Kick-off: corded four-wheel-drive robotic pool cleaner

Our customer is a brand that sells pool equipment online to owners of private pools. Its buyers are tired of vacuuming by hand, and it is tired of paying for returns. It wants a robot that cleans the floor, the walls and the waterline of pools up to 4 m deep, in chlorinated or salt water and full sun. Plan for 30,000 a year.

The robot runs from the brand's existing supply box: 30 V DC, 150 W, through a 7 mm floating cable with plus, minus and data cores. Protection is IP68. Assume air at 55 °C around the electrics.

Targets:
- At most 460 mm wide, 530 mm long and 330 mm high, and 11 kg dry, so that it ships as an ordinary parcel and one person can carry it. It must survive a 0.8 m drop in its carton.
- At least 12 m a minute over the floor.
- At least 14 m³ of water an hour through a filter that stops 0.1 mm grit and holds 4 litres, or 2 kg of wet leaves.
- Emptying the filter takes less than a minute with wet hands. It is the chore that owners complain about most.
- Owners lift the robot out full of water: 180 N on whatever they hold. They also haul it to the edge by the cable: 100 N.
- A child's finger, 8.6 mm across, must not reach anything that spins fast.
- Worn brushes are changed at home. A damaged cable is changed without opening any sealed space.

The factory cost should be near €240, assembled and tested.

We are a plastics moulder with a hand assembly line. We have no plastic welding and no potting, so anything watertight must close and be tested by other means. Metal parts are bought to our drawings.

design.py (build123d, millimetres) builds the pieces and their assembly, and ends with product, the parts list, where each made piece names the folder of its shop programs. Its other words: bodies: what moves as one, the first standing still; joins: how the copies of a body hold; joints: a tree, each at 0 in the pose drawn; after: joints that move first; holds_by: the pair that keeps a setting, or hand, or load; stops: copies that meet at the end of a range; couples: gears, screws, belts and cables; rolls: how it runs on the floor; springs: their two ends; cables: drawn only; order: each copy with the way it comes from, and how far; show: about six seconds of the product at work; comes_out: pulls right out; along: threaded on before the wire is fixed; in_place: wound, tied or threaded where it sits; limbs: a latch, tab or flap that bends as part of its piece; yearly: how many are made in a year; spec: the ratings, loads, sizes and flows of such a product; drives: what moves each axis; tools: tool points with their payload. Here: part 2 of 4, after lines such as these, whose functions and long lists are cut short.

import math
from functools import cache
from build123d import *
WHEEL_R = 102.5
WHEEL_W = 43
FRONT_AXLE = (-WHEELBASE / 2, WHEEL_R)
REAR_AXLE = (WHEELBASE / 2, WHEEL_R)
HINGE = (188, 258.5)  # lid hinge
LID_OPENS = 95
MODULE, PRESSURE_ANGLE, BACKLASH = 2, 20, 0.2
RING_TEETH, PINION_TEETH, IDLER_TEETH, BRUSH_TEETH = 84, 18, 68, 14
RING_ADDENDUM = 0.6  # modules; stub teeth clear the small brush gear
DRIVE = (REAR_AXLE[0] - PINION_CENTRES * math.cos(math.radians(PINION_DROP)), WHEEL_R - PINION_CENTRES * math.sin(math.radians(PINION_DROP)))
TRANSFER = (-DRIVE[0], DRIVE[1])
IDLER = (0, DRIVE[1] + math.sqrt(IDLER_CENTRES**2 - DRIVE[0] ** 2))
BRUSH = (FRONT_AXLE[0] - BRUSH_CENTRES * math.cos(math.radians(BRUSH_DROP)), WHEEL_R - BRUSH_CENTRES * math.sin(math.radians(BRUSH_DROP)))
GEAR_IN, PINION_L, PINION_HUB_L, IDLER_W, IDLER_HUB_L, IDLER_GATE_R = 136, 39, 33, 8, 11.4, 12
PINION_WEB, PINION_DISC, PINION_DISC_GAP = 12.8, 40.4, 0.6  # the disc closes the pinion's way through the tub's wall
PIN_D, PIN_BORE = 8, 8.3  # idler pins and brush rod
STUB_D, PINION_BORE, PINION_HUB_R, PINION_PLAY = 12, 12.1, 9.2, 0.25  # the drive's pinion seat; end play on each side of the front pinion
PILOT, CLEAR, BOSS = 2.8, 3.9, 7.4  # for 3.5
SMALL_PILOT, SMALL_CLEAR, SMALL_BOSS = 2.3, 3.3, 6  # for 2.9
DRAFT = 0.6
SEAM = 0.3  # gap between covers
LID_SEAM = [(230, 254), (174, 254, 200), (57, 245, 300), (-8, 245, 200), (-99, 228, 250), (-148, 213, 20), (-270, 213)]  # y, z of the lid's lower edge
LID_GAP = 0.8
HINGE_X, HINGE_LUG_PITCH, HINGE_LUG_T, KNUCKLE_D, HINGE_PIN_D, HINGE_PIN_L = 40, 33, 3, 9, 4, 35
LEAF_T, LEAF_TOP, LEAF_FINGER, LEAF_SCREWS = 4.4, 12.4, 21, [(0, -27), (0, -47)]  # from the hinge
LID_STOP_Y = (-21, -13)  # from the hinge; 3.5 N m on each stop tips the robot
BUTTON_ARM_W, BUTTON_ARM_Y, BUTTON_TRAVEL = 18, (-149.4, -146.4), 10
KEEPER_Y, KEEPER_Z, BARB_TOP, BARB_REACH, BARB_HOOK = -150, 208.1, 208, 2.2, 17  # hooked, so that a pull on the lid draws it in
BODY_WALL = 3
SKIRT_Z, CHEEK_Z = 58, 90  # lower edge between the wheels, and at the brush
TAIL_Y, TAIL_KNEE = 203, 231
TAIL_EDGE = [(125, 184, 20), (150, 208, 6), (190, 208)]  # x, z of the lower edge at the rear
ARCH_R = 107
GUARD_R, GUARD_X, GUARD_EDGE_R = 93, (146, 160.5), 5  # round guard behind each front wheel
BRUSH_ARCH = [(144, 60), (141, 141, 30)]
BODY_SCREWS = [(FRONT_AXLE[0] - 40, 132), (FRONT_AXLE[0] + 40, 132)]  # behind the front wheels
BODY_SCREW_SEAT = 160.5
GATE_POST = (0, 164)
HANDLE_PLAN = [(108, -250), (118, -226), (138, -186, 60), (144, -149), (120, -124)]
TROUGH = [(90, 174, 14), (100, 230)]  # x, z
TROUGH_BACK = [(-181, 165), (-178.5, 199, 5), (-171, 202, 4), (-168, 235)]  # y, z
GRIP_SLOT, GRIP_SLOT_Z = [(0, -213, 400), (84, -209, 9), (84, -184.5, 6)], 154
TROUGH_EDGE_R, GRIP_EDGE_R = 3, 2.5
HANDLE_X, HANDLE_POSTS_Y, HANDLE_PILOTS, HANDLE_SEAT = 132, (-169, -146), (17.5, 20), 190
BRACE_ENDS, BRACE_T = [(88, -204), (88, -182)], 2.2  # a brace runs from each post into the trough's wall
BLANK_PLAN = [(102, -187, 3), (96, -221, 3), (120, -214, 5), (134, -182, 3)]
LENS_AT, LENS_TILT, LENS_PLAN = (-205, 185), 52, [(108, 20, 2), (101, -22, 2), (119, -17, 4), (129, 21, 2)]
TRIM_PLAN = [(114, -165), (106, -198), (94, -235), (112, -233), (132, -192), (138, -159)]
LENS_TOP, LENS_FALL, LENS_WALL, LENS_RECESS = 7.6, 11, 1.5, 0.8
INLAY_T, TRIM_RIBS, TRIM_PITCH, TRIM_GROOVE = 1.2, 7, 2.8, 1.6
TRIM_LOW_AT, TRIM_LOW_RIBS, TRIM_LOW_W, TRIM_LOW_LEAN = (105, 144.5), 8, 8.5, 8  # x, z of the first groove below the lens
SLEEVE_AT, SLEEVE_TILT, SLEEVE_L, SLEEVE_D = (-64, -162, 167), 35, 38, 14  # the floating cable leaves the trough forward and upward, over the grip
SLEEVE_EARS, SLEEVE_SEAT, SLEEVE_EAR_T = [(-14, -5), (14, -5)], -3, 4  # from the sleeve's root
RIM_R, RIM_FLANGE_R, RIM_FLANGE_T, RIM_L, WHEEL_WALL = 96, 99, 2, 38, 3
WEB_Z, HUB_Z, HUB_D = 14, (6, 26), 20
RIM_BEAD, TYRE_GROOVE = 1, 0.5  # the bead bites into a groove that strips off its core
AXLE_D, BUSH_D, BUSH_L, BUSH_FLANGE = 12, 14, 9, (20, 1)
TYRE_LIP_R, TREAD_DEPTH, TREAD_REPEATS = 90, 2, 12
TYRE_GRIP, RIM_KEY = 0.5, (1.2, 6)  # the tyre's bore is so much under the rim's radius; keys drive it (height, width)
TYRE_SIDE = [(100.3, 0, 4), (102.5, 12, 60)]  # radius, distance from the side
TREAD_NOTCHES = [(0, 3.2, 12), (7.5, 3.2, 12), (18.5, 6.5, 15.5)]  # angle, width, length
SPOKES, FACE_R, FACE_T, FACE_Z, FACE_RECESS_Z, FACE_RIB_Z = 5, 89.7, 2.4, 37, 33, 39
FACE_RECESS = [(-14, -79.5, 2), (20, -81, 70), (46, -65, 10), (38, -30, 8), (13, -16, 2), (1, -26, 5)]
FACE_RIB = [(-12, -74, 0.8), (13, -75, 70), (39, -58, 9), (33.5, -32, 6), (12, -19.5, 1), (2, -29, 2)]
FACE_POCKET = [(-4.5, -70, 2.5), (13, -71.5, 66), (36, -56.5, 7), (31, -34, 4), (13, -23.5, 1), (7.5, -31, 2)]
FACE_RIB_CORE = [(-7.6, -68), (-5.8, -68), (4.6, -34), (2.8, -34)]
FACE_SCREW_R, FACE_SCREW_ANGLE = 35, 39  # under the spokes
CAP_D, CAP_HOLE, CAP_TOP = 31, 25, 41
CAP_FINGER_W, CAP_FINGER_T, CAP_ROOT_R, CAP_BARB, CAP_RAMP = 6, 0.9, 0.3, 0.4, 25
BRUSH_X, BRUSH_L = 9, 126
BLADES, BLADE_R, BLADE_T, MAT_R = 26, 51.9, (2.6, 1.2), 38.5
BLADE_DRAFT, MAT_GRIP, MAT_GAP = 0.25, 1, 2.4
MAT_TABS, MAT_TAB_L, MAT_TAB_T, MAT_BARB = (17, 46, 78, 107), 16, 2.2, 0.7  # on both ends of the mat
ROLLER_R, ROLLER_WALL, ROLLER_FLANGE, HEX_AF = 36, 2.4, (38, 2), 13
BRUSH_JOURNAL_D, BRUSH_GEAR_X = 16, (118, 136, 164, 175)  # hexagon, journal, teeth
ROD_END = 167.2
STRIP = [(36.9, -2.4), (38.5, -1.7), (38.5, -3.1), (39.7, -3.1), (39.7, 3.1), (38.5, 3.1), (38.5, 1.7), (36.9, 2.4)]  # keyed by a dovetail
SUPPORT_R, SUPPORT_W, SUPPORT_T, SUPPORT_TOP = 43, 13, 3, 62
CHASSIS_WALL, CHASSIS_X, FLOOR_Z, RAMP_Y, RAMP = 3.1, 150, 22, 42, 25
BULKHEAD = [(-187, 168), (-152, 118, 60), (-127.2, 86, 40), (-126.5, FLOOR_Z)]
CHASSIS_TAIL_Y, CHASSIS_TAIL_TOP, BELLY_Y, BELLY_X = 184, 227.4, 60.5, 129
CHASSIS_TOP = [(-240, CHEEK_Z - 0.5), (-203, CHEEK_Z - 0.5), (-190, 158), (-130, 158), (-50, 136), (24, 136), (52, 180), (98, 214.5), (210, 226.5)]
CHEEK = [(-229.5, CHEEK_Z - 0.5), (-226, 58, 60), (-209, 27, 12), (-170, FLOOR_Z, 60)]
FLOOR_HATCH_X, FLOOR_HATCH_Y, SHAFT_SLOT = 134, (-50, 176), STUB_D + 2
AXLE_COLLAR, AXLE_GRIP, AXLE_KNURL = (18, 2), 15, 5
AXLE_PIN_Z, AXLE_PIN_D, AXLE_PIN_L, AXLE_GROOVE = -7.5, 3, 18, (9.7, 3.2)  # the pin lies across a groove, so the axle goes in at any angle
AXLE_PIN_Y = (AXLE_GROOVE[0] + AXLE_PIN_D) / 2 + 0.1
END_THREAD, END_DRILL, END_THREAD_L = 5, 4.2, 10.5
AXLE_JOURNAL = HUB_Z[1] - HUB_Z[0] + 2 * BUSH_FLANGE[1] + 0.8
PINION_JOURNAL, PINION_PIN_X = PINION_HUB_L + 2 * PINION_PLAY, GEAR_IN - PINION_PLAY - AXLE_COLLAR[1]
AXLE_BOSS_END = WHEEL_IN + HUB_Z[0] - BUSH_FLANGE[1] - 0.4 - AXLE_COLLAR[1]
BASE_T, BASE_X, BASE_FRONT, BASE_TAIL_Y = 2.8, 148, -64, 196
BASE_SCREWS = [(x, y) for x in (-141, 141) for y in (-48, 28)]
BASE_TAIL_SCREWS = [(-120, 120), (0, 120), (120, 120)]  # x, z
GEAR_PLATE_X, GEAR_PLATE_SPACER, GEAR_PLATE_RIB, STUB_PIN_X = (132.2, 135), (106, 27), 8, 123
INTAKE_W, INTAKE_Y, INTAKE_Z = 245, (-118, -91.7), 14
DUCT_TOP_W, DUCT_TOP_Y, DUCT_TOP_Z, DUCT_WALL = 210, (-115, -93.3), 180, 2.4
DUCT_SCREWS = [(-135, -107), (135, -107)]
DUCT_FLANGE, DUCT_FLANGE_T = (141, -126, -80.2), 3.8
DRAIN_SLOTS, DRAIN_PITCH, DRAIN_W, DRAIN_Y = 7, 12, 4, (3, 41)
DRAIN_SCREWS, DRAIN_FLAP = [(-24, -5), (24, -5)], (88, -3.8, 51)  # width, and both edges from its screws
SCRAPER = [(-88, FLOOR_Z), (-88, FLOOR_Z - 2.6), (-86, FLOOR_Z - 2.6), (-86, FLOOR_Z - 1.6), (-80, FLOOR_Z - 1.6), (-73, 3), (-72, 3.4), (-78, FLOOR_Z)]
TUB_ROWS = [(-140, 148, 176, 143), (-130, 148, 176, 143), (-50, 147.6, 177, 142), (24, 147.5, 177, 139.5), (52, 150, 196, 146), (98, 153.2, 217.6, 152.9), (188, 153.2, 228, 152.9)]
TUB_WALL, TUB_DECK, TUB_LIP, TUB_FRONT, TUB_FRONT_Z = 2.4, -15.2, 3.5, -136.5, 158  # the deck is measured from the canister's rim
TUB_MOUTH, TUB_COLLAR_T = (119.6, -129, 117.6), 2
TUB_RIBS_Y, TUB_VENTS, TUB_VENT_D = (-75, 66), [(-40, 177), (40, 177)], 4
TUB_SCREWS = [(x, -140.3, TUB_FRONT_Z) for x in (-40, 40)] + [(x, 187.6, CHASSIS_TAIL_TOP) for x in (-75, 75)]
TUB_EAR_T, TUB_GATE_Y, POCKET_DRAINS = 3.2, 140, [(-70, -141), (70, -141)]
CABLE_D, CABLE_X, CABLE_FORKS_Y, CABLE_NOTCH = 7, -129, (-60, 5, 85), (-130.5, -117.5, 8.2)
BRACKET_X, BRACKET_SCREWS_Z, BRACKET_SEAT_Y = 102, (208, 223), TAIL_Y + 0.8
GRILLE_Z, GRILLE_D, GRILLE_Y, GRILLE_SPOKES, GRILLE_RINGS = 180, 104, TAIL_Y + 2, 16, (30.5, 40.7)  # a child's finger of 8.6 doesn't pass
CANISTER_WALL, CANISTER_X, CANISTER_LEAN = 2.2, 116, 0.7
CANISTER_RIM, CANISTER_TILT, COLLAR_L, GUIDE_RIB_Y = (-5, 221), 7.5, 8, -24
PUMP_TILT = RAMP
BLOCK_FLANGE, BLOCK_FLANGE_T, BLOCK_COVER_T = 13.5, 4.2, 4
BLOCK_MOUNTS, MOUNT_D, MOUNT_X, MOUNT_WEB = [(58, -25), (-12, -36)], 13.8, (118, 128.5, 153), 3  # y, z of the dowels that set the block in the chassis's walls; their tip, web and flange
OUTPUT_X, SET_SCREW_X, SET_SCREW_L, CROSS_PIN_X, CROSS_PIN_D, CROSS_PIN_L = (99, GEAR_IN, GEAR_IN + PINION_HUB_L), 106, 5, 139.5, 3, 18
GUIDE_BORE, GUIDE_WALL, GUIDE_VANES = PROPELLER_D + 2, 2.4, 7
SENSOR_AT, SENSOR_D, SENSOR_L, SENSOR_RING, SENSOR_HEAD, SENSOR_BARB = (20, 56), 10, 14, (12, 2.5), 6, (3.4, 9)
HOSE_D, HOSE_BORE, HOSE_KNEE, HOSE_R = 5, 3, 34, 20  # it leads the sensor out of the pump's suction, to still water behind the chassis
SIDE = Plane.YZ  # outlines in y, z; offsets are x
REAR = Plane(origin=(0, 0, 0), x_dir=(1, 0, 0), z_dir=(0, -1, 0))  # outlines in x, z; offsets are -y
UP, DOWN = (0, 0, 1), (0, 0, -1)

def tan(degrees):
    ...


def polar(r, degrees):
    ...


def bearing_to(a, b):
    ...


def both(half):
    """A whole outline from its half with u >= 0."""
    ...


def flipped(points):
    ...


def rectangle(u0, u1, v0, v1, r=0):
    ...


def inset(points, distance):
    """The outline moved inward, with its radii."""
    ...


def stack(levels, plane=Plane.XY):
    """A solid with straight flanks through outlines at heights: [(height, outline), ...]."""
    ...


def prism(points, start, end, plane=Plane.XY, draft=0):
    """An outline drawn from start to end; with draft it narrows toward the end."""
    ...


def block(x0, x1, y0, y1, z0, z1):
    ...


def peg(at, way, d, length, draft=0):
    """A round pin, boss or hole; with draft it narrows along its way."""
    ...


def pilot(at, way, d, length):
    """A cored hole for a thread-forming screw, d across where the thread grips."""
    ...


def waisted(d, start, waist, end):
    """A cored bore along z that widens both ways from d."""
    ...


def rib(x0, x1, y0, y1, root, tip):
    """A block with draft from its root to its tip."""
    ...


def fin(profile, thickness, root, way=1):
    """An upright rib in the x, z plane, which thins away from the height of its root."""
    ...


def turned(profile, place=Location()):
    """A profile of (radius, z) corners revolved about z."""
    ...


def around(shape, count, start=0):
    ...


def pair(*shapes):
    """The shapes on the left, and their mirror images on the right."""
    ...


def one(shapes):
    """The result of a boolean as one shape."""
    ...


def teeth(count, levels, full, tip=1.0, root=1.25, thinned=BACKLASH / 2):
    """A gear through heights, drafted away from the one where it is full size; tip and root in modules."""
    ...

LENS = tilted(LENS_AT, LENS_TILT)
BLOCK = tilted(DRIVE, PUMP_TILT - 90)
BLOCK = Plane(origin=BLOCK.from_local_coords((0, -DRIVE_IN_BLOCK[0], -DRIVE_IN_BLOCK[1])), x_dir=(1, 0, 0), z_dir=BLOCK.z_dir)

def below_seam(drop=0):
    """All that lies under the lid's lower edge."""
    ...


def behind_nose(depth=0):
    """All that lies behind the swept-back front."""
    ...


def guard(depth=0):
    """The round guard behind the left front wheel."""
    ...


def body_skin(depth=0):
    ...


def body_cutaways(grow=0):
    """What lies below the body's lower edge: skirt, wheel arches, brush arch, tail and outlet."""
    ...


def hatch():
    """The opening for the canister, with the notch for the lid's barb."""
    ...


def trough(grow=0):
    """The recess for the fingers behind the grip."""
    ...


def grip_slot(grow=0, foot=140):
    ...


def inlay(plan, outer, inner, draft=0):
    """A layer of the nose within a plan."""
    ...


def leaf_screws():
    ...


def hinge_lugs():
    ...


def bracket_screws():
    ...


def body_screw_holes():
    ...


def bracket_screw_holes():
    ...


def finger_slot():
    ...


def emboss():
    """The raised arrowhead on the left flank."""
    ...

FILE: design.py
def make_body():
    y, z = HINGE
    r = KNUCKLE_D / 2
    front, back = (y + dy for dy in LID_STOP_Y)
    finger = lambda u: z + (y - u) * tan(LID_OPENS - 90) + (LEAF_T / 2 + (u - y) * 0.2 / LEAF_FINGER) / math.cos(math.radians(LID_OPENS - 90))  # its top when the lid is open
    lug = [(front - 4, z - 7), (y + r + 0.2, z - 7), (y + r, z + r, r - 0.3), (back, finger(back) + 3), (front, finger(front) + 3)]
    stop = [(front, finger(front)), (back, finger(back)), *lug[-2:]]
    with BuildPart() as body:
        add(body_skin())
        add(body_skin(BODY_WALL), mode=Mode.SUBTRACT)
        add(pair(one(guard(BODY_WALL + 0.1).translate((-3.4, 0, 0)) & behind_nose(BODY_WALL + 0.1))), mode=Mode.SUBTRACT)  # the guards are open to the inside
        add([*body_cutaways(), hatch(), prism(both(HANDLE_PLAN), 130, 260)], mode=Mode.SUBTRACT)
        add(pair(emboss()))
        add(pair(finger_slot()), mode=Mode.SUBTRACT)
        add([fin(lug, HINGE_LUG_T, z).rotate(Axis.Z, 90).translate((x, 0, 0)) for x in hinge_lugs()] + pair(prism(stop, HINGE_X - HINGE_LUG_PITCH / 2, HINGE_X + HINGE_LUG_PITCH / 2, SIDE)))
        add(peg((*GATE_POST, z - 7), UP, 5, lug[-1][1] - z + 7, 2))
        add(pair(*[peg((BODY_SCREW_SEAT, *p), (-1, 0, 0), 9, 1.5) for p in BODY_SCREWS]))  # flat seats
        add(pair(prism(rectangle(BRACKET_X - 8, BRACKET_X + 8, 186, 229, 4), -BRACKET_SEAT_Y, 2 - TAIL_Y, REAR)))
        add(peg((-60, y, z), (1, 0, 0), HINGE_PIN_D + 0.25, 120), mode=Mode.SUBTRACT)
        add([peg((u, v, z - 20), UP, 7.4, 15) for u, v in leaf_screws()], mode=Mode.SUBTRACT)  # the driver's way to the hinge leaves
        add(pair(*body_screw_holes()) + bracket_screw_holes(), mode=Mode.SUBTRACT)
    return body.part


def handle_posts():
    return [(x, y) for x in (HANDLE_X, -HANDLE_X) for y in HANDLE_POSTS_Y]


def sleeve_notch(grow=0):
    """Open below, so that the handle drops over the cable's sleeve."""
    (x, y, z), r = SLEEVE_AT, SLEEVE_D / 2 + 0.5 + grow
    top = z + (y - TROUGH_BACK[0][0]) * tan(SLEEVE_TILT) + r + 1
    return prism([(x - r - 2.4, 140), (x + r + 2.4, 140), (x + r - 0.2, top, r - 0.5), (x - r + 0.2, top, r - 0.5)], 174, 188, REAR)


def sleeve_screws():
    x, y, z = SLEEVE_AT
    return [(x + u, y + v, z + SLEEVE_SEAT) for u, v in SLEEVE_EARS]


def inlay_seats():
    return [inlay(plan, -4, INLAY_T) for plan in (flipped(BLANK_PLAN), TRIM_PLAN)]


def make_handle():
    region = prism(inset(both(HANDLE_PLAN), SEAM), 125, 260)
    bosses = [peg((x, y, HANDLE_SEAT), UP, BOSS, 30, -DRAFT) for x, y in handle_posts()]
    bosses += pair(rib(HANDLE_X - 1.2, HANDLE_X + 1.2, *HANDLE_POSTS_Y, 220, HANDLE_SEAT))  # a web joins each pair
    for post, end in zip(handle_posts(), BRACE_ENDS):
        reach = math.dist(post, end)
        brace = fin([(2, HANDLE_SEAT), (9, HANDLE_SEAT), (reach, TROUGH[0][1]), (reach, 222), (2, 222)], BRACE_T, 210, -1)
        bosses += pair(brace.rotate(Axis.Z, bearing_to(post, end)).translate((*post, 0)))
    keeper = [(KEEPER_Y, KEEPER_Z), (KEEPER_Y, KEEPER_Z + 2), (KEEPER_Y - 2 / tan(BARB_HOOK), KEEPER_Z + 2)]
    room = one(body_skin(BODY_WALL) & prism(inset(both(HANDLE_PLAN), -3), 120, 265)).cut(trough(BODY_WALL), grip_slot(BODY_WALL, GRIP_SLOT_Z), *bosses)
    rests = pair(peg((70, -162, LID_SEAM[-1][1]), DOWN, 6, 2))  # the shut lid lies on these
    with BuildPart() as handle:
        add(behind_nose())
        for recess, radius in ((trough(), TROUGH_EDGE_R), (grip_slot(), GRIP_EDGE_R)):
            add(recess, mode=Mode.SUBTRACT)
            fillet(handle.edges(Select.NEW), radius)
        add(region & below_seam(LID_GAP), mode=Mode.INTERSECT)
        add(room, mode=Mode.SUBTRACT)
        add([prism(both(BRUSH_ARCH), 196, 270, REAR), hatch(), sleeve_notch()], mode=Mode.SUBTRACT)
        add(inlay_seats(), mode=Mode.SUBTRACT)
        add([*rests, prism(keeper, -BUTTON_ARM_W / 2 - 1, BUTTON_ARM_W / 2 + 1, SIDE)])
        add([pilot((x, y, HANDLE_SEAT), UP, PILOT, HANDLE_PILOTS[HANDLE_POSTS_Y.index(y)]) for x, y in handle_posts()], mode=Mode.SUBTRACT)
    return handle.part


def make_blank_cover():
    with BuildPart() as cover:
        add(inlay(inset(flipped(BLANK_PLAN), 0.6), -0.3, INLAY_T - 0.15))
    return cover.part


def make_sensor_trim():
    bars = [block(90, 145, y, y + TRIM_GROOVE, 130, 230) for y in (-168 - TRIM_PITCH * k for k in range(TRIM_RIBS))]
    hatching = inlay(inset(TRIM_PLAN, 5), -2, 0.1)
    low = [(TRIM_LOW_AT[0] + rise * tan(TRIM_LOW_LEAN), TRIM_LOW_AT[1] + rise) for rise in (TRIM_PITCH * k for k in range(TRIM_LOW_RIBS))]
    with BuildPart() as trim:
        add(inlay(inset(TRIM_PLAN, 0.1), -0.2, INLAY_T - 0.05, 0.55))
        add([s for bar in bars if (cut := bar & hatching) for s in cut.solids()], mode=Mode.SUBTRACT)
        add([block(x, x + TRIM_LOW_W, -240, -205, z, z + TRIM_GROOVE).cut(behind_nose(0.1)) for x, z in low], mode=Mode.SUBTRACT)
    return trim.part


def under_lens(height):
    """In the lens's frame: all that lies under a height above the nose."""
    return behind_nose(-height).moved(LENS.location.inverse())


def under_lens_face(depth=0):
    """All that lies under the lens's face, which is arched along the nose and falls outward."""
    across = Plane(origin=(LENS_PLAN[0][0], 0, LENS_TOP - depth), x_dir=(0, 1, 0), z_dir=(1, 0, -tan(LENS_FALL)))
    return prism(both([(0, 2, 85), (40, -8), (40, -25)]), -30, 45, across)


def make_sensor_lens():  # no sensor or lamp is fitted behind it
    with BuildPart() as lens:
        add(prism(LENS_PLAN, -8, 10, draft=2) & under_lens_face())
        add(prism(inset(LENS_PLAN, 4), -8, 10, draft=-2).cut(under_lens_face(LENS_RECESS)), mode=Mode.SUBTRACT)
        add([under_lens(0.35), prism(inset(LENS_PLAN, LENS_WALL), -8, 10, draft=2) & under_lens_face(LENS_RECESS + LENS_WALL)], mode=Mode.SUBTRACT)
    return lens.part


# ---------------------------------------------------------------- wheels


def face_screws():
    return [polar(FACE_SCREW_R, FACE_SCREW_ANGLE + 360 * k / SPOKES) for k in range(SPOKES)]


def rim_bead(r, height):
    """From the seat to the rim's end; it keeps the tyre on."""
    return [(r, RIM_L - 3.2), (r + height, RIM_L - 2.8), (r + height, RIM_L - 1.5), (r, RIM_L)]


def rim_keys(grow=0):
    """Two ribs across the tyre's seat."""
    height, width = RIM_KEY
    section = [(RIM_R - 1.5, -width / 2 - 1 - grow), (RIM_R + height + grow, -width / 2 - grow), (RIM_R + height + grow, width / 2 + grow), (RIM_R - 1.5, width / 2 + 1 + grow)]
    return around(prism(section, RIM_FLANGE_T - 0.5, RIM_L - 8 + grow), 2)


def make_wheel():
    gear_r = MODULE * (RING_TEETH / 2 + 1.25) + WHEEL_WALL
    web_top, lean, bore = WEB_Z + WHEEL_WALL, tan(DRAFT), BUSH_D / 2 - 0.03
    rim_end, seat = RIM_R - (RIM_L - RIM_FLANGE_T) * lean, BUSH_L - BUSH_FLANGE[1] + 0.1
    section = [(bore + 0.4, HUB_Z[0]), (HUB_D / 2, HUB_Z[0]), (HUB_D / 2 + 0.2, WEB_Z), (gear_r - 8, WEB_Z), (gear_r - 8, 0), (gear_r, 0), (gear_r + 0.2, WEB_Z)]
    section += [(RIM_R - WHEEL_WALL - 0.2, WEB_Z), (RIM_R - WHEEL_WALL, 0), (RIM_FLANGE_R, 0), (RIM_FLANGE_R, RIM_FLANGE_T - 0.15), (RIM_R, RIM_FLANGE_T), *rim_bead(rim_end, RIM_BEAD)]
    section += [(rim_end - 2.4, RIM_L), (RIM_R - WHEEL_WALL - 0.2, web_top), (HUB_D / 2 + 0.2, web_top), (HUB_D / 2, HUB_Z[1]), (bore + 0.4, HUB_Z[1]), (bore, HUB_Z[1] - 0.4)]
    section += [(bore, HUB_Z[1] - seat), (bore - 0.6, HUB_Z[1] - seat), (bore - 0.6, HUB_Z[0] + seat), (bore, HUB_Z[0] + seat), (bore, HUB_Z[0] + 0.4)]
    spoke = fin([(HUB_D / 2 - 1, web_top - 1), (RIM_R - 2, web_top - 1), (RIM_R - 2, web_top + 11), (HUB_D / 2 + 6, web_top + 7), (HUB_D / 2 - 1, web_top + 6)], 1.9, web_top)
    with BuildPart() as wheel:
        add(turned(section))
        add(teeth(RING_TEETH, (0, WEB_Z), 0, tip=1.25, root=RING_ADDENDUM, thinned=-BACKLASH / 2 - 2 * WEB_Z * tan(DRAFT)).cut(peg((0, 0, -2), UP, HUB_D + 4, 20)), mode=Mode.SUBTRACT)  # ring gear
        add([*around(spoke, 2 * SPOKES, FACE_SCREW_ANGLE + 90 / SPOKES), *rim_keys()])
        with Locations(*face_screws()):
            Hole(CLEAR / 2)
    return wheel.part


TYRE_W = WHEEL_W - RIM_FLANGE_T


def make_tyre():
    half = [(r, RIM_FLANGE_T + d, c) for r, d, c in TYRE_SIDE]
    tread = half + [(r, WHEEL_W + RIM_FLANGE_T - z, c) for r, z, c in half[::-1]]
    bore = RIM_R - TYRE_GRIP
    seat = [(TYRE_LIP_R, WHEEL_W - 1, 1), (TYRE_LIP_R, RIM_L), *rim_bead(bore - (RIM_L - RIM_FLANGE_T) * tan(DRAFT), TYRE_GROOVE)[::-1], (bore, RIM_FLANGE_T)]
    middle = RIM_FLANGE_T + TYRE_W / 2
    notches = []
    for way in (-1, 1):
        for angle, width, length in TREAD_NOTCHES:
            edge, end = middle + way * (TYRE_W / 2 + 1), middle + way * (TYRE_W / 2 - length)
            floor = [(WHEEL_R - TREAD_DEPTH - 2.2, edge), (WHEEL_R + 1, edge), (WHEEL_R + 1, end), (WHEEL_R - TREAD_DEPTH, end)]
            notch = prism([(-width * 0.7, edge), (width * 0.7, edge), (width * 0.4, end), (-width * 0.4, end)], 90, 110, SIDE) & prism(floor, -9, 9, REAR)
            notches += around(one(notch), TREAD_REPEATS, angle + 90 / TREAD_REPEATS * (1 + way))
    grooves = [turned(rectangle(WHEEL_R - 0.7, WHEEL_R + 1, middle + way * 3 - 0.9, middle + way * 3 + 0.9)) for way in (-1, 1)]
    with BuildPart() as tyre:
        add(turned(tread + seat))
        add(notches + grooves + rim_keys(0.1), mode=Mode.SUBTRACT)
    return tyre.part


def face_dish(depth=0):
    """All behind the dished front of a wheel face."""
    top = [(0, FACE_Z), (80, FACE_Z, 10), (85.5, FACE_Z + 3.5, 3), (FACE_R + 3, FACE_Z + 4)]
    dish = turned([(r, z - depth, *c) for r, z, *c in top] + [(FACE_R + 3, 10), (0, 10)])
    return one(dish.cut(*around(prism(inset(FACE_RECESS, -depth * 0.9), FACE_RECESS_Z - depth, 45, draft=-12), SPOKES)))


def make_wheel_face():
    web_top = WEB_Z + WHEEL_WALL
    bead = prism(FACE_RIB, FACE_RIB_Z, FACE_RECESS_Z - 0.5, draft=-3).cut(prism(FACE_POCKET, FACE_RIB_Z + 0.1, FACE_RECESS_Z - 1, draft=3))
    room = face_dish(FACE_T) & peg((0, 0, 5), UP, 2 * (FACE_R - 2), 45, DRAFT)
    with BuildPart() as face:
        add(face_dish() & peg((0, 0, web_top + 11), UP, 2 * FACE_R, 20, DRAFT))
        add(room, mode=Mode.SUBTRACT)
        add(around(one(bead), SPOKES))
        add(around(prism(FACE_RIB_CORE, FACE_RECESS_Z - FACE_T - 0.5, FACE_RIB_Z - 2.4, draft=1), SPOKES), mode=Mode.SUBTRACT)
        add([peg((x, y, web_top), UP, BOSS - 0.8, FACE_Z - web_top - 1, -DRAFT) for x, y in face_screws()])
        add([pilot((x, y, web_top), UP, PILOT, FACE_Z - web_top - FACE_T) for x, y in face_screws()], mode=Mode.SUBTRACT)
        Hole(CAP_HOLE / 2)
    return face.part


CAP_CATCH_Z = FACE_Z - FACE_T - 0.1
CAP_CREST_Z = CAP_CATCH_Z - CAP_BARB / tan(CAP_RAMP)


def make_hub_cap():
    """Four spring fingers hold it; their barbs are ramped on both sides, so that it prises off for the axle screw."""
    r, neck, barb = CAP_D / 2, CAP_HOLE / 2 - CAP_ROOT_R, CAP_HOLE / 2 + CAP_BARB
    bore, tip, side = neck - CAP_FINGER_T, CAP_CREST_Z - 2, CAP_FINGER_W / 2
    outside = [(0, CAP_TOP - 1), (8, CAP_TOP - 1.2, 6), (11, CAP_TOP + 0.3, 4), (r - 0.8, CAP_TOP - 1.2, 3), (r, FACE_Z + 1), (r, FACE_Z)]
    finger = [(neck, FACE_Z, CAP_ROOT_R), (neck, CAP_CATCH_Z + CAP_ROOT_R / tan(CAP_RAMP)), (barb, CAP_CREST_Z), (barb, CAP_CREST_Z - 0.3), (neck - 0.1, tip), (bore + 0.1, tip)]
    with BuildPart() as cap:
        add(turned(outside + finger + [(bore, CAP_TOP - 3, 1), (0, CAP_TOP - 3)]))
        add(around(block(side, r, side, r, tip, FACE_Z), 4), mode=Mode.SUBTRACT)
    return cap.part


# ---------------------------------------------------------------- brush; z runs outward from the roller's inner end

MAT_L = BRUSH_L - ROLLER_FLANGE[1]
STRIP_GAPS = (0, 360 / BLADES)


def roller_r(z):
    return ROLLER_R - (MAT_L - z) * tan(DRAFT)


def roller_inside():
    """z and radius of the tube's inside, from each end to the web."""
    small, web = roller_r(0), BRUSH_L / 2
    return [(0, small - ROLLER_WALL + 0.8), (web - 1.2, small - ROLLER_WALL + 0.1), (web + 1.2, ROLLER_R - ROLLER_WALL - 0.6), (BRUSH_L, ROLLER_R - ROLLER_WALL + 0.4)]


def tab_slots(reach=ROLLER_R + 2):
    """Each takes a tab of both ends of the mat."""
    half = MAT_GAP / 2 + MAT_TAB_T
    return [prism(rectangle(-half, half, z - MAT_TAB_L / 2 - 0.3, z + MAT_TAB_L / 2 + 0.3), 4 - ROLLER_R, -reach, SIDE, -DRAFT) for z in MAT_TABS]


def hexagon(across):
    return [polar(across / math.sqrt(3), 60 * k) for k in range(6)]


def make_brush_roller():
    mouth, below, above, end = ((r, z) for z, r in roller_inside())
    outer = [mouth, (roller_r(0), 0), (ROLLER_R, MAT_L), (ROLLER_FLANGE[0], MAT_L), (ROLLER_FLANGE[0], BRUSH_L), end]
    inner = [above, (10, above[1]), (9.3, BRUSH_L), (0, BRUSH_L), (0, -2), (6.6, -2), (6.7, 10), (8.6, 14), (9.2, below[1]), below]
    with BuildPart() as roller:
        add(turned(outer + inner))
        add([prism(hexagon(HEX_AF + 0.3), BRUSH_L, 14, draft=0.5), peg((0, 0, 14), DOWN, PIN_BORE - 0.1, 17, -DRAFT), *tab_slots()], mode=Mode.SUBTRACT)
    return roller.part


def mat_tab(z):
    """Its barb springs out behind the roller's wall; pinched toward its twin, it lets go."""
    near, far, catch = MAT_GAP / 2, MAT_GAP / 2 + MAT_TAB_T, along(roller_inside(), z)[1] - MAT_GRIP - 0.3
    section = [(MAT_R - 1, near), (MAT_R - 1, far), (catch, far), (catch, far + MAT_BARB), (catch - 0.6, far + MAT_BARB), (catch - 3, far - 0.8), (catch - 3, near)]
    return prism(flipped(section), z - MAT_TAB_L / 2, z + MAT_TAB_L / 2)


def make_brush_mat():  # open along one side, wrapped round the roller and closed by its tabs; moulded curled, not flat
    root, tip = BLADE_T
    section = lambda more: [(MAT_R - 1, -root / 2 - more), (BLADE_R, -tip / 2 - more), (BLADE_R, tip / 2 + more), (MAT_R - 1, root / 2 + more)]
    blade = stack([(0, section(0)), (MAT_L / 2, section(MAT_L / 2 * tan(BLADE_DRAFT))), (MAT_L, section(0))])
    dovetail = prism(inset([STRIP[0], STRIP[1], (MAT_R + 0.5, STRIP[1][1]), (MAT_R + 0.5, STRIP[-2][1]), STRIP[-2], STRIP[-1]], 0.07), 0, MAT_L)
    tabs = [mat_tab(z) for z in MAT_TABS]
    with BuildPart() as mat:
        add([peg((0, 0, 0), UP, 2 * MAT_R, MAT_L), *around(blade, BLADES, 180 / BLADES)])
        add([peg((0, 0, MAT_L), DOWN, 2 * (ROLLER_R - MAT_GRIP), MAT_L, DRAFT), block(-MAT_R - 1, 0, -MAT_GAP / 2, MAT_GAP / 2, 0, MAT_L)], mode=Mode.SUBTRACT)
        add(tabs + [tab.mirror(Plane.XZ) for tab in tabs])
        add([dovetail.rotate(Axis.Z, a) for a in STRIP_GAPS], mode=Mode.SUBTRACT)
    return mat.part


def make_grip_strip():
    with BuildPart() as strip:
        with BuildSketch():
            Polygon(*[(r - MAT_R, w) for r, w in STRIP], align=None)
        extrude(amount=MAT_L)
    return strip.part


def make_brush_gear():
    start, journal, gear, end = (x - BRUSH_GEAR_X[0] for x in BRUSH_GEAR_X)
    with BuildPart() as brush_gear:
        add([prism(hexagon(HEX_AF - 0.1), journal, start, draft=0.5), peg((0, 0, gear), DOWN, BRUSH_JOURNAL_D, gear - journal, DRAFT), teeth(BRUSH_TEETH, (gear, end), gear)])
        add([waisted(PIN_BORE - 0.1, -1, gear - 14, end), peg((0, 0, ROD_END - BRUSH_GEAR_X[0] - 0.3), UP, 16.6, 10, -1)], mode=Mode.SUBTRACT)
    return brush_gear.part


def end_thread(z, way):
    """The tapped hole for the screw that keeps a wheel or gear on."""
    return [peg((0, 0, z), (0, 0, -way), END_THREAD, END_THREAD_L), peg((0, 0, z), (0, 0, -way), END_DRILL, END_THREAD_L + 3)]


def make_brush_rod():
    with BuildPart() as rod:
        Cylinder(PIN_D / 2, 2 * ROD_END)
        chamfer(rod.edges().filter_by(GeomType.CIRCLE), 0.4)
        add(end_thread(ROD_END, 1) + end_thread(-ROD_END, -1), mode=Mode.SUBTRACT)
    return rod.part


def bulkhead_y(z, depth=0):
    """The lower, nearly upright part of the wall behind the brush."""
    (y1, z1, _), (y0, z0) = BULKHEAD[-2:]
    return y0 + (y1 - y0) * (z - z0) / (z1 - z0) + depth


def support_band(front, back, top=SUPPORT_TOP):
    return [(bulkhead_y(z, d), z) for z, d in ((FLOOR_Z, front), (FLOOR_Z, back), (top, back), (top, front))]


def support_wedge(grow=0):
    """The section of the neck, in x and z."""
    return both([(SUPPORT_T / 2 + grow + (SUPPORT_TOP - 10) * tan(2.5), 10), (SUPPORT_T / 2 + grow, SUPPORT_TOP)])

def make_brush_support():
    """It lies in y, z about the brush's axis; its foot slides up a slot in the chassis."""
    local = lambda points: [(y - BRUSH[0], z - BRUSH[1], *r) for y, z, *r in points]
    top, half = SUPPORT_TOP - 0.3, SUPPORT_W / 2
    arm = local([(BRUSH[0], FLOOR_Z), (bulkhead_y(FLOOR_Z, -0.2), FLOOR_Z), (bulkhead_y(top + 10, -0.2), top + 10), (BRUSH[0], top + 26)])
    with BuildPart() as support:
        for way in (-1, 1):
            add([peg((0, 0, 0), (0, 0, way), 2 * SUPPORT_R, half, 1), prism(arm, 0, way * half, draft=1)])
            pocket = peg((0, 0, way * half), (0, 0, -way), 2 * SUPPORT_R - 4.6, half - SUPPORT_T / 2, 1).fuse(prism(inset(arm, 2.3), way * half, way * SUPPORT_T / 2, draft=1))
            add(pocket.cut(peg((0, 0, 0), (0, 0, way), 13.8, half, 1)), mode=Mode.SUBTRACT)
        add(prism(local(support_band(-1, CHASSIS_WALL + 1, top)), -half, half) & prism([(z - BRUSH[1], w) for w, z in support_wedge()], 0, 100, SIDE))  # neck
        add([prism(local(support_band(CHASSIS_WALL + 0.2, CHASSIS_WALL + 2.2, top)), 0, way * half, draft=1) for way in (-1, 1)])
        add(waisted(PIN_D - 0.08, -half, 0, half), mode=Mode.SUBTRACT)
    return support.part


# ---------------------------------------------------------------- chassis


def wall_x(z):
    return CHASSIS_X + (z - FLOOR_Z) * tan(0.5)


def ramp_z(y, start=RAMP_Y):
    return FLOOR_Z + (y - start) * tan(RAMP)


def chassis_tub(depth):
    """The flooded room behind the bulkhead, measured from its outside."""
    tail = CHASSIS_TAIL_Y - depth * 0.4  # this wall is thickest at its foot
    side = BULKHEAD + [(RAMP_Y, FLOOR_Z, 30), (tail, ramp_z(tail)), (CHASSIS_TAIL_Y + depth * 0.2, 270), (BULKHEAD[0][0], 270)]
    flanks = prism(both([(wall_x(0) - depth, 0), (wall_x(280) - depth, 280)]), -220, 260, REAR)
    return one(prism(inset(side, depth), -160, 160, SIDE) & flanks)


def chassis_tail_top(rise=0, end=215):
    return prism(both([(132, 200 + rise), (122, CHASSIS_TAIL_TOP + rise)]), -end, -179, REAR)


def above_chassis(drop=0):
    room = prism([(y, z - drop) for y, z in CHASSIS_TOP] + [(CHASSIS_TOP[-1][0], 300), (CHASSIS_TOP[0][0], 300)], -200, 200, SIDE)
    return one(room.cut(chassis_tail_top(-drop)))


def spacer_screws():
    line, (u, v) = bearing_to(IDLER, TRANSFER), GEAR_PLATE_SPACER
    return [tuple(a + b + c for a, b, c in zip(IDLER, polar(u, line), polar(way * v, line + 90))) for way in (-1, 1)]


def axle_seat(mouth, way):
    """The tapered hole that an axle or pinion pin is pressed into, drawn on past its mouth."""
    depth = AXLE_GRIP + 0.5
    return peg(Vector(mouth) - Vector(way) * depth, way, AXLE_D - 0.08 - 2 * depth * tan(DRAFT), 30, -DRAFT)


def in_chassis(y, z):
    """The y and z of a place in the motor block."""
    spot = BLOCK.from_local_coords((0, y, z))
    return spot.Y, spot.Z


def mount_d(x):
    return MOUNT_D + 2 * (x - MOUNT_X[0]) * tan(DRAFT)


def hose_way():
    """The y and z of the sensor hose's start, of its bend's start and end, and of its mouth."""
    start, knee = (in_chassis(SENSOR_AT[1], z) for z in (BLOCK_COVER_T + SENSOR_HEAD, HOSE_KNEE))
    level = knee[0] + HOSE_R * math.sin(math.radians(PUMP_TILT)), knee[1] + HOSE_R * (1 - math.cos(math.radians(PUMP_TILT)))
    return start, knee, level, (CHASSIS_TAIL_Y + 4, level[1])


def chassis_side_holes():
    """On the left: ways for pinions, drive shaft and brush gear, seats of axles, idler pin and the block's dowels, and screw holes."""
    through = lambda at, d: peg((146.5, *at), (1, 0, 0), d, 40, -DRAFT)
    holes = [through(at, PINION_DISC + 2 * PINION_DISC_GAP) for at in (DRIVE, TRANSFER)] + [block(146.5, 186, DRIVE[0] - SHAFT_SLOT / 2, DRIVE[0] + SHAFT_SLOT / 2, 30, DRIVE[1])]
    holes += [through(in_chassis(*p), mount_d(146.5) + 0.1) for p in BLOCK_MOUNTS]
    holes += [through(BRUSH, BRUSH_JOURNAL_D - 0.1), through(IDLER, PIN_D + 0.1), *(through(p, CLEAR) for p in spacer_screws()), *(through(p, PILOT - 0.1) for p in BODY_SCREWS)]
    return holes + [axle_seat((AXLE_BOSS_END, *at), (1, 0, 0)) for at in (FRONT_AXLE, REAR_AXLE)]


def chassis_tail_holes():
    """The seat of the flow guide, slots for the grille's catches, the sensor hose's way out, and pilot holes."""
    r, y = GUIDE_BORE / 2 + GUIDE_WALL + 0.8, CHASSIS_TAIL_Y
    centre = BLOCK.origin.Z + (y - 1.6 - BLOCK.origin.Y) * tan(PUMP_TILT)
    seat = Wire.make_ellipse(r, r / math.cos(math.radians(PUMP_TILT)) + 0.8, Plane(origin=(0, y - 5, centre), x_dir=(1, 0, 0), z_dir=(0, 1, 0)))
    slots = pair(block(GRILLE_D / 2 - 3.6, GRILLE_D / 2 + 0.15, y - 5, y + 20, GRILLE_Z - 4.5, GRILLE_Z + 4.5))
    hose = peg((SENSOR_AT[0], y - 5, hose_way()[-1][1]), (0, 1, 0), HOSE_D - 0.3, 25, -DRAFT)
    return [Solid.extrude(Face(seat), (0, 25, 0)), *slots, hose, *(peg((x, y - 5, z), (0, 1, 0), PILOT - 0.2, 25, -DRAFT) for x, z in bracket_screws() + BASE_TAIL_SCREWS)]


def tower_hollows():
    hollows = [peg((x, y, HANDLE_SEAT - CHASSIS_WALL), DOWN, 8.6, 95, -DRAFT) for x, y in handle_posts()]
    hollows += pair(prism(rectangle(HANDLE_X - 4.8, HANDLE_X + 4.8, HANDLE_POSTS_Y[1] - 1, TUB_FRONT - 0.8, 1.5), TUB_FRONT_Z - 4, 92, draft=-DRAFT))  # where the rear towers lean on the wall
    return hollows + [peg((x, y, z - 14), DOWN, 4.2, 48, -DRAFT) for x, y, z in TUB_SCREWS[:2]]


def tub_pilots():
    return [pilot(p, DOWN, PILOT, 11.2) for p in TUB_SCREWS]


def axle_pins():
    """The middle of each axle's pin, and the way that it goes in."""
    return [(Vector(side * (AXLE_BOSS_END + AXLE_PIN_Z), at[0] + AXLE_PIN_Y, at[1]), Vector(way)) for side in (-1, 1) for at, way in ((FRONT_AXLE, DOWN), (REAR_AXLE, UP))]


def floor_pilots():
    return [pilot((x, y, FLOOR_Z), UP, PILOT, 11.4) for x, y in BASE_SCREWS + DUCT_SCREWS]


def support_slot():
    return one(prism(support_wedge(0.2), 100, 150, REAR) & rib(-9, 9, BULKHEAD[-1][0] - 4, bulkhead_y(FLOOR_Z, CHASSIS_WALL + 0.3), 9, SUPPORT_TOP + 1))


def base_tail_inside(z):
    return BASE_TAIL_Y - 3.8 + (z - 88) * tan(DRAFT)


def make_chassis(drilled=True):
    inner, top = CHASSIS_X - CHASSIS_WALL, CHEEK[0]
    side = CHEEK + [(RAMP_Y, FLOOR_Z, 30), (CHASSIS_TAIL_Y, ramp_z(CHASSIS_TAIL_Y)), (CHASSIS_TAIL_Y, 260), (top[0], 260)]
    flanks = prism(both([(wall_x(0), 0), (wall_x(280), 280)]), -220, 260, REAR)
    chamber = prism(BULKHEAD + [(BULKHEAD[-1][0], 10), (-250, 10), (-250, BULKHEAD[0][1])], -160, 160, SIDE) & prism(both([(148.1, 10), (146.7, 170)]), 100, 260, REAR)
    y, z = FRONT_AXLE
    cheek = CHEEK + [(y + 48, FLOOR_Z, 30), (y + 84, SKIRT_Z - 0.5), (y + 84, 130), (top[0], 130)]
    lip = prism(cheek, CHASSIS_X - 0.5, GUARD_X[1], SIDE, DRAFT).cut(prism(inset(cheek, CHASSIS_WALL), 149, 170, SIDE, -DRAFT), block(140, 170, -250, 0, top[1], 140), block(140, 170, y, 0, SKIRT_Z - 0.5, 140))
    ledge = prism(rectangle(y + 82, REAR_AXLE[0] - ARCH_R + 1, SKIRT_Z - 3.3, SKIRT_Z - 0.5), CHASSIS_X - 0.5, 158, SIDE, DRAFT)
    bosses = [peg((CHASSIS_X, *at), (1, 0, 0), AXLE_D + 7, AXLE_BOSS_END - CHASSIS_X, DRAFT) for at in (FRONT_AXLE, REAR_AXLE)]
    gusset = fin([(6, CHASSIS_X), (21, CHASSIS_X), (21, CHASSIS_X + 3), (9, AXLE_BOSS_END - 2), (6, AXLE_BOSS_END - 2)], 2, CHASSIS_X)
    bosses += [g.moved(Pos(0, *at) * SIDE.location) for at in (FRONT_AXLE, REAR_AXLE) for g in around(gusset, 6, 30)]
    bosses += [prism(rectangle(u + 2, u + AXLE_PIN_Y + 4.2, v - AXLE_PIN_L / 2, v + AXLE_PIN_L / 2), CHASSIS_X, AXLE_BOSS_END - 1.5, SIDE, DRAFT) for u, v in (FRONT_AXLE, REAR_AXLE)]  # flats for the pins' drill
    bosses += [peg((CHASSIS_X, *in_chassis(*p)), (1, 0, 0), MOUNT_D + 6.6, MOUNT_X[2] - CHASSIS_X, DRAFT) for p in BLOCK_MOUNTS]
    bosses += [peg((CHASSIS_X, *BRUSH), (1, 0, 0), BRUSH_JOURNAL_D + 6, BRUSH_GEAR_X[2] - 0.4 - CHASSIS_X, DRAFT), peg((CHASSIS_X, *IDLER), (1, 0, 0), PIN_D + 6, 3.2)]
    bosses += [peg((CHASSIS_X, *p), (1, 0, 0), BOSS, GUARD_X[1] - BODY_WALL - 0.35 - CHASSIS_X, DRAFT) for p in BODY_SCREWS]
    pads = [prism([(inner + (FLOOR_Z + 1 - v) * tan(0.5), FLOOR_Z + 1), (inner + 1.5, FLOOR_Z + 1), (inner + 1.5, v + 4), (inner + 4 * tan(0.5), v + 4)], -u - 4, 4 - u, REAR) for u, v in spacer_screws()]
    baffle = rib(143, 149.5, -222, -218.8, top[1], 52)
    edge = prism([(CHASSIS_TAIL_Y - 1, ramp_z(CHASSIS_TAIL_Y - 1)), (191.8, ramp_z(191.8)), (191.8, 182), (CHASSIS_TAIL_Y - 1, 182)], 147.4, 150.2, SIDE)
    front = [rib(-149.5, 149.5, TUB_FRONT - 0.7, TUB_FRONT + TUB_WALL + 0.9, 90, TUB_FRONT_Z)]  # the tub's front wall, with its bosses
    front += [prism([(x + u, *rest) for u, *rest in both([(4.5, y - 4.5, 4), (4.5, TUB_FRONT + 1.5)])], 95, z, draft=DRAFT) for x, y, z in TUB_SCREWS[:2]]
    for u, v, w in sleeve_screws():  # the cable's pull goes into the bulkhead
        front += [peg((u, v, w), DOWN, BOSS, 30, -DRAFT), rib(u - 1.4, u + 1.4, v - 11.5, v, 135, TUB_FRONT_Z)]
    webs = pair(rib(HANDLE_X - 1.9, HANDLE_X + 1.9, *HANDLE_POSTS_Y, 100, HANDLE_SEAT - 1), rib(HANDLE_X - 7.9, HANDLE_X + 7.9, HANDLE_POSTS_Y[1], TUB_FRONT + 1, 95, TUB_FRONT_Z - 1))
    with BuildPart() as chassis:
        add(prism(side, -160, 160, SIDE) & flanks)
        add([chassis_tub(CHASSIS_WALL), above_chassis()], mode=Mode.SUBTRACT)
        add([peg((x, y, HANDLE_SEAT), DOWN, 13.4, 90, -DRAFT) for x, y in handle_posts()] + webs + front)  # the towers carry the handle
        add(chamber, mode=Mode.SUBTRACT)
        add(pair(one(lip), ledge, baffle, edge, *bosses, *pads))
        add([peg((x, y, FLOOR_Z + 1), UP, BOSS, 12.4, DRAFT) for x, y in BASE_SCREWS + DUCT_SCREWS])
        add([peg((x, CHASSIS_TAIL_Y - 1, z), (0, 1, 0), BOSS + 0.4, TAIL_Y - BODY_WALL - 0.45 - CHASSIS_TAIL_Y + 1, DRAFT) for x, z in bracket_screws()])
        add([peg((x, CHASSIS_TAIL_Y - 1, z), (0, 1, 0), BOSS + 0.4, base_tail_inside(z) - 0.05 - CHASSIS_TAIL_Y + 1, DRAFT) for x, z in BASE_TAIL_SCREWS])
        add([prism(rectangle(x - 3.9, x + 3.9, z - 13, z + 0.01), 1 - CHASSIS_TAIL_Y, -y - BOSS / 2, REAR, DRAFT) for x, y, z in TUB_SCREWS[2:]])
        add(prism(rectangle(-FLOOR_HATCH_X, FLOOR_HATCH_X, *FLOOR_HATCH_Y, 4), 10, 100), mode=Mode.SUBTRACT)
        add(block(-inner, inner, DRIVE[0] - 23, DRIVE[0] + 23, 10, 60), mode=Mode.SUBTRACT)
        add([block(-INTAKE_W / 2 - 2.8, INTAKE_W / 2 + 2.8, bulkhead_y(FLOOR_Z, CHASSIS_WALL + 0.05), INTAKE_Y[1] + 2.8, 10, 30), support_slot()], mode=Mode.SUBTRACT)
        add([*pair(*chassis_side_holes()), *chassis_tail_holes(), *tower_hollows(), *floor_pilots(), *tub_pilots(), *(pilot(p, DOWN, PILOT, 13.5) for p in sleeve_screws())], mode=Mode.SUBTRACT)
        add([peg((x, y, HANDLE_SEAT), DOWN, CLEAR, 4) for x, y in handle_posts()] + [peg((x, y, 95), UP, 6, 25) for x, y in POCKET_DRAINS], mode=Mode.SUBTRACT)
        if drilled:
            add([peg(at - way * 10, way, AXLE_PIN_D, 20) for at, way in axle_pins()], mode=Mode.SUBTRACT)
    return chassis.part


def along(rows, at):
    """The row at a place, on straight lines between the rows."""
    a, b = next((a, b) for a, b in zip(rows, rows[1:]) if a[0] <= at <= b[0])
    return [u + (v - u) * (at - a[0]) / (b[0] - a[0]) for u, v in zip(a, b)]


def deck_z(y, depth=0):
    return rim_z(y) + (TUB_DECK - depth) / math.cos(math.radians(CANISTER_TILT))


def tub_section(y, depth=0):
    """The cover's left wall, from the lip outside the chassis up to the deck."""
    (_, knee_x, knee_z, half), z, share = along(TUB_ROWS, y), along(CHASSIS_TOP, y)[1], depth / TUB_WALL
    x, top = wall_x(z) + 1.8 - 3.6 * share, deck_z(y, depth)
    knee_x = min(knee_x - depth, x - 0.15)
    return [(x + 0.1, z - TUB_LIP - share), (x, z + 1.5 - 1.2 * share), (knee_x, min(knee_z, top - 1)), (min(half - depth, knee_x - 0.15), top)]


def tub_skin(depth=0):
    ends = [(TUB_FRONT + (z - TUB_FRONT_Z) * tan(DRAFT) + depth, z) for z in (120, 240)] + [(CHASSIS_TAIL_Y - 0.4 - (z - 220) * tan(DRAFT) - depth, z) for z in (240, 120)]
    return one(stack([(-row[0], both(tub_section(row[0], depth))) for row in TUB_ROWS], REAR) & prism(ends, -200, 200, SIDE))


def under_tub_cover():
    """The chassis and its room, with play for the cover's lips."""
    return one(prism(both([(wall_x(0) + 0.2, 0), (wall_x(280) + 0.2, 280)]), -205, 160, REAR).cut(above_chassis()))


def tub_mouth(grow=0):
    x, y0, y1 = TUB_MOUTH
    return prism(inset(rectangle(-x, x, y0, y1), -grow), 180, 240, draft=DRAFT)


def cable_notch(grow=0, reach=3):
    x0, x1, height = CABLE_NOTCH
    return prism(inset([(x0 - 0.4, TUB_FRONT_Z - 1), (x1 + 0.4, TUB_FRONT_Z - 1), (x1, TUB_FRONT_Z + height, 3), (x0, TUB_FRONT_Z + height, 3)], -grow), -TUB_FRONT - 5, reach - TUB_FRONT, REAR)


def make_tub_cover():
    """The canister's flange lies on the back of the collar, and all but closes the rest."""
    collar = one(tub_mouth(TUB_COLLAR_T) & rim_layer(TUB_DECK - 1, -CANISTER_WALL))
    ribs, forks, r = [], [], CABLE_D / 2 + 0.05
    for y in TUB_RIBS_Y:  # they reach down inside the chassis's wall, and hold it against the suction
        z, wall = along(CHASSIS_TOP, y)[1], tub_section(y, TUB_WALL / 2)
        x = wall_x(z) - CHASSIS_WALL - 0.25
        profile = [(x - 4, z - 7), (x - 0.9, z - 7), (x - 0.05, z - 3), (x, z + 1.6), (wall[1][0], z + 1.6), *wall[2:], (wall[3][0] - 7, wall[3][1])]
        ribs.append(fin(profile, 2.4, wall[3][1], -1).translate((0, y, 0)))
    for y in CABLE_FORKS_Y:  # they keep the cable off the idler gear
        prong = [(0, 0), (r, 0), (r, -6.5), (r - 0.22, -7.5), (r + 0.6, -10), (r + 2.3, -10), (r + 2.5, 1), (0, 1)]
        forks += [side.translate((CABLE_X, y, deck_z(y, TUB_WALL) + 0.2)) for side in pair(fin(prong, 2, 0, -1))]
    ears = [rib(x - 5, x + 5, min(y - 4, CHASSIS_TAIL_Y - 4), max(y + 4, TUB_FRONT + 1), z, z + TUB_EAR_T) for x, y, z in TUB_SCREWS]
    with BuildPart() as cover:
        add(tub_skin())
        add([tub_skin(TUB_WALL), under_tub_cover()], mode=Mode.SUBTRACT)
        add([collar, *pair(*ribs), *forks, *ears])
        add(peg((0, TUB_GATE_Y, deck_z(TUB_GATE_Y, 1)), UP, 5.4, collar.bounding_box().max.Z - deck_z(TUB_GATE_Y, 1), 2))  # the stump of the sprue
        add([tub_mouth(), cable_notch(), one(rim_layer(-CANISTER_WALL - 0.25, 0) & block(-140, 140, -140, TUB_MOUTH[2] - 1, 180, 250))], mode=Mode.SUBTRACT)
        add([peg(p, UP, CLEAR + 0.3, 4) for p in TUB_SCREWS] + [peg((x, y, 220), UP, TUB_VENT_D, 15) for x, y in TUB_VENTS], mode=Mode.SUBTRACT)  # trapped air leaves by the vents
    return cover.part


def base_tray(depth):
    """The base plate and the room above it, measured outward from its inside."""
    trays = []
    for start, half, lean in ((RAMP_Y, BASE_X + 4 - depth * 4 / BASE_T, 0), (BELLY_Y, BELLY_X + depth, DRAFT)):
        tail = lambda z: base_tail_inside(z) + (BASE_TAIL_Y - base_tail_inside(z)) * depth / BASE_T
        knee, drop = tail(88), depth / math.cos(math.radians(RAMP))
        side = [(BASE_FRONT - BASE_T + depth, FLOOR_Z - depth), (start + depth * tan(RAMP / 2), FLOOR_Z - depth, 30 + depth), (knee, ramp_z(knee, start) - drop), (tail(200), 200), (BASE_FRONT - BASE_T + depth, 200)]
        trays.append(one(prism(side, -160, 160, SIDE) & prism(both([(half, 10), (half + 200 * tan(lean), 210)]), -220, 100, REAR)))
    return one(trays[0].fuse(trays[1]))


def base_tail_holes():
    return [peg((x, BASE_TAIL_Y - 5, z), (0, 1, 0), CLEAR, 40) for x, z in BASE_TAIL_SCREWS]


def base_outlet(grow=0):
    return peg((0, 180, GRILLE_Z), (0, 1, 0), GRILLE_D + 2 + 2 * grow, 50).fuse(block(-GRILLE_D / 2 - 1 - grow, GRILLE_D / 2 + 1 + grow, 180, 230, GRILLE_Z, 260))


def make_base_plate():
    keel = [(BELLY_Y + 8, ramp_z(BELLY_Y + 8, BELLY_Y) - 1.5), (BELLY_Y + 16, ramp_z(BELLY_Y + 16, BELLY_Y) - 7), (180, ramp_z(180, BELLY_Y) - 7), (190, ramp_z(190, BELLY_Y) - 1.5)]
    guide = prism([(canister_x(0, -0.3), 0), (canister_x(42, -0.3), 42), (CANISTER_X + 5, 50), (CANISTER_X + 8, 50), (CANISTER_X + 17, 0)], 0, 100, REAR)
    dam = rib(-BELLY_X - 2, BELLY_X + 2, 178, 180.4, 76, 90) & prism([(170, 60), (190, 60), (190, ramp_z(190) - 0.2), (170, ramp_z(170) - 0.2)], -140, 140, SIDE)
    tab = rib(BASE_X - 2.8, BASE_X - 0.1, DRIVE[0] - SHAFT_SLOT / 2 + 0.2, DRIVE[0] + SHAFT_SLOT / 2 - 0.2, 34, DRIVE[1] - PINION_DISC / 2 - PINION_DISC_GAP) & base_tray(BASE_T / 2)
    slots = [(k - DRAIN_SLOTS // 2) * DRAIN_PITCH for k in range(DRAIN_SLOTS)]
    with BuildPart() as base:
        add(base_tray(BASE_T))
        add([base_tray(0), block(-160, 160, -80, 210, TAIL_EDGE[0][1] - 0.6, 210), base_outlet()], mode=Mode.SUBTRACT)
        add([prism(keel, x - 1, x + 1, SIDE) for x in (-75, -45, 45, 75)])
        add(pair(one(guide & prism(rectangle(0, 140, GUIDE_RIB_Y - 1, GUIDE_RIB_Y + 1), FLOOR_Z - 1, 51, draft=DRAFT))))  # these guide the canister
        add([one(dam), *pair(one(tab))])  # these close the tub at the tail and under each drive shaft
        add([peg((x, y, FLOOR_Z), UP, SMALL_BOSS + 0.2, 6, DRAFT) for x, y in DRAIN_SCREWS])
        add([prism(rectangle(x - DRAIN_W / 2, x + DRAIN_W / 2, *DRAIN_Y, 1.5), 15, 25) for x in slots] + [pilot((x, y, FLOOR_Z - BASE_T), UP, SMALL_PILOT, 7) for x, y in DRAIN_SCREWS], mode=Mode.SUBTRACT)
        add([peg((x, y, FLOOR_Z), DOWN, CLEAR, 5) for x, y in BASE_SCREWS] + base_tail_holes(), mode=Mode.SUBTRACT)
    return base.part


def duct_bore(grow=0):
    foot, head = rectangle(-INTAKE_W / 2, INTAKE_W / 2, *INTAKE_Y, 4), rectangle(-DUCT_TOP_W / 2, DUCT_TOP_W / 2, *DUCT_TOP_Y, 4)
    return stack([(INTAKE_Z, inset(foot, -grow - 0.1)), (FLOOR_Z, inset(foot, -grow)), (DUCT_TOP_Z, inset(head, -grow))])


def make_intake_duct():
    (x, y0, y1), w = DUCT_FLANGE, INTAKE_W / 2 + 0.3
    (front, heel), (back, seat) = SCRAPER[1], SCRAPER[3]
    with BuildPart() as duct:
        add([duct_bore(DUCT_WALL), prism(rectangle(-x, x, y0, y1, 3), FLOOR_Z - DUCT_FLANGE_T, FLOOR_Z)])
        add([duct_bore(), block(-w, w, front - 0.2, y1 + 1, seat + 0.2, FLOOR_Z + 1), block(-w, w, front - 0.2, back + 0.2, heel, FLOOR_Z)], mode=Mode.SUBTRACT)  # the scraper is pinched here, and its heel lies in a groove
        with Locations(*DUCT_SCREWS):
            Hole(CLEAR / 2)
    return duct.part


def make_scraper():
    with BuildPart() as scraper:
        with BuildSketch(SIDE):
            Polygon(*[(y - SCRAPER[0][0], z - FLOOR_Z) for y, z in SCRAPER], align=None)
        extrude(amount=INTAKE_W / 2, both=True)
    return scraper.part


# ---------------------------------------------------------------- gear train


def axle_profile(length=AXLE_JOURNAL):
    """The taper and its knurled band, below z = 0, are pressed in up to the collar."""
    r, journal, (collar, t) = AXLE_D / 2, AXLE_D / 2 - 0.08, AXLE_COLLAR
    end, band = t + length, r - AXLE_KNURL * tan(DRAFT)
    return [(0, -AXLE_GRIP), (r - 0.7, -AXLE_GRIP), (r - (AXLE_GRIP - 1) * tan(DRAFT), 1 - AXLE_GRIP), (band, -AXLE_KNURL), (band, 0), (collar / 2, 0), (collar / 2, t), (journal, t), (journal, end - 0.5), (journal - 0.5, end), (0, end)]


def make_axle():
    with BuildPart() as axle:
        add(turned(axle_profile()))
        add([*end_thread(AXLE_COLLAR[1] + AXLE_JOURNAL, 1), turned(rectangle(AXLE_GROOVE[0] / 2, AXLE_D, AXLE_PIN_Z - AXLE_GROOVE[1] / 2, AXLE_PIN_Z + AXLE_GROOVE[1] / 2))], mode=Mode.SUBTRACT)
    return axle.part


def make_pinion_pin():
    """A longer axle: it is pressed into the gear plate on the bench, and a screw keeps the pinion on."""
    with BuildPart() as pin:
        add(turned(axle_profile(PINION_JOURNAL)))
        add(end_thread(AXLE_COLLAR[1] + PINION_JOURNAL, 1), mode=Mode.SUBTRACT)
    return pin.part


def make_pinion():
    web, hub = PINION_WEB, PINION_HUB_R
    with BuildPart() as pinion:
        add([teeth(PINION_TEETH, (0, web, PINION_L), web), peg((0, 0, web - 1.3), UP, PINION_DISC, 2.6)])
        add([turned([(hub - 0.2, -1), (13.2, -1), (12.9, web - 1.3), (hub, web - 1.3)]), turned([(hub, web + 1.3), (12.8, web + 1.3), (13.1, PINION_L + 1), (0, PINION_L + 1), (0, PINION_HUB_L), (hub - 0.25, PINION_HUB_L)])], mode=Mode.SUBTRACT)
        add([waisted(PINION_BORE, -1, PINION_L / 2, PINION_L), block(-hub - 1, hub + 1, -CROSS_PIN_D / 2 - 0.05, CROSS_PIN_D / 2 + 0.05, -1, CROSS_PIN_X - GEAR_IN + CROSS_PIN_D / 2 + 0.1)], mode=Mode.SUBTRACT)  # bore, and slot for the cross pin
    return pinion.part


def make_idler():
    rim, web = MODULE * (IDLER_TEETH / 2 - 1.25) - 2.6, IDLER_W / 2
    with BuildPart() as idler:
        add([teeth(IDLER_TEETH, (0, IDLER_W), 0), peg((0, 0, 0), UP, 14.4, IDLER_HUB_L, DRAFT)])
        add([turned([(7.25, web + way * 4.1), (rim + 0.1, web + way * 4.1), (rim, web + way * 1.3), (7.3, web + way * 1.3)]) for way in (-1, 1)], mode=Mode.SUBTRACT)
        add([*around(block(6, rim + 1, -0.9, 0.9, 0.5, IDLER_W - 0.5), 6), peg((IDLER_GATE_R, 0, 0), UP, 3.2, web)])
        Hole(PIN_BORE / 2)
        with PolarLocations(40, 6, 30):
            Hole(12)
    return idler.part


def gear_plate_bosses():
    u, v = GEAR_PLATE_SPACER
    return [(u, -v), (u, v)]
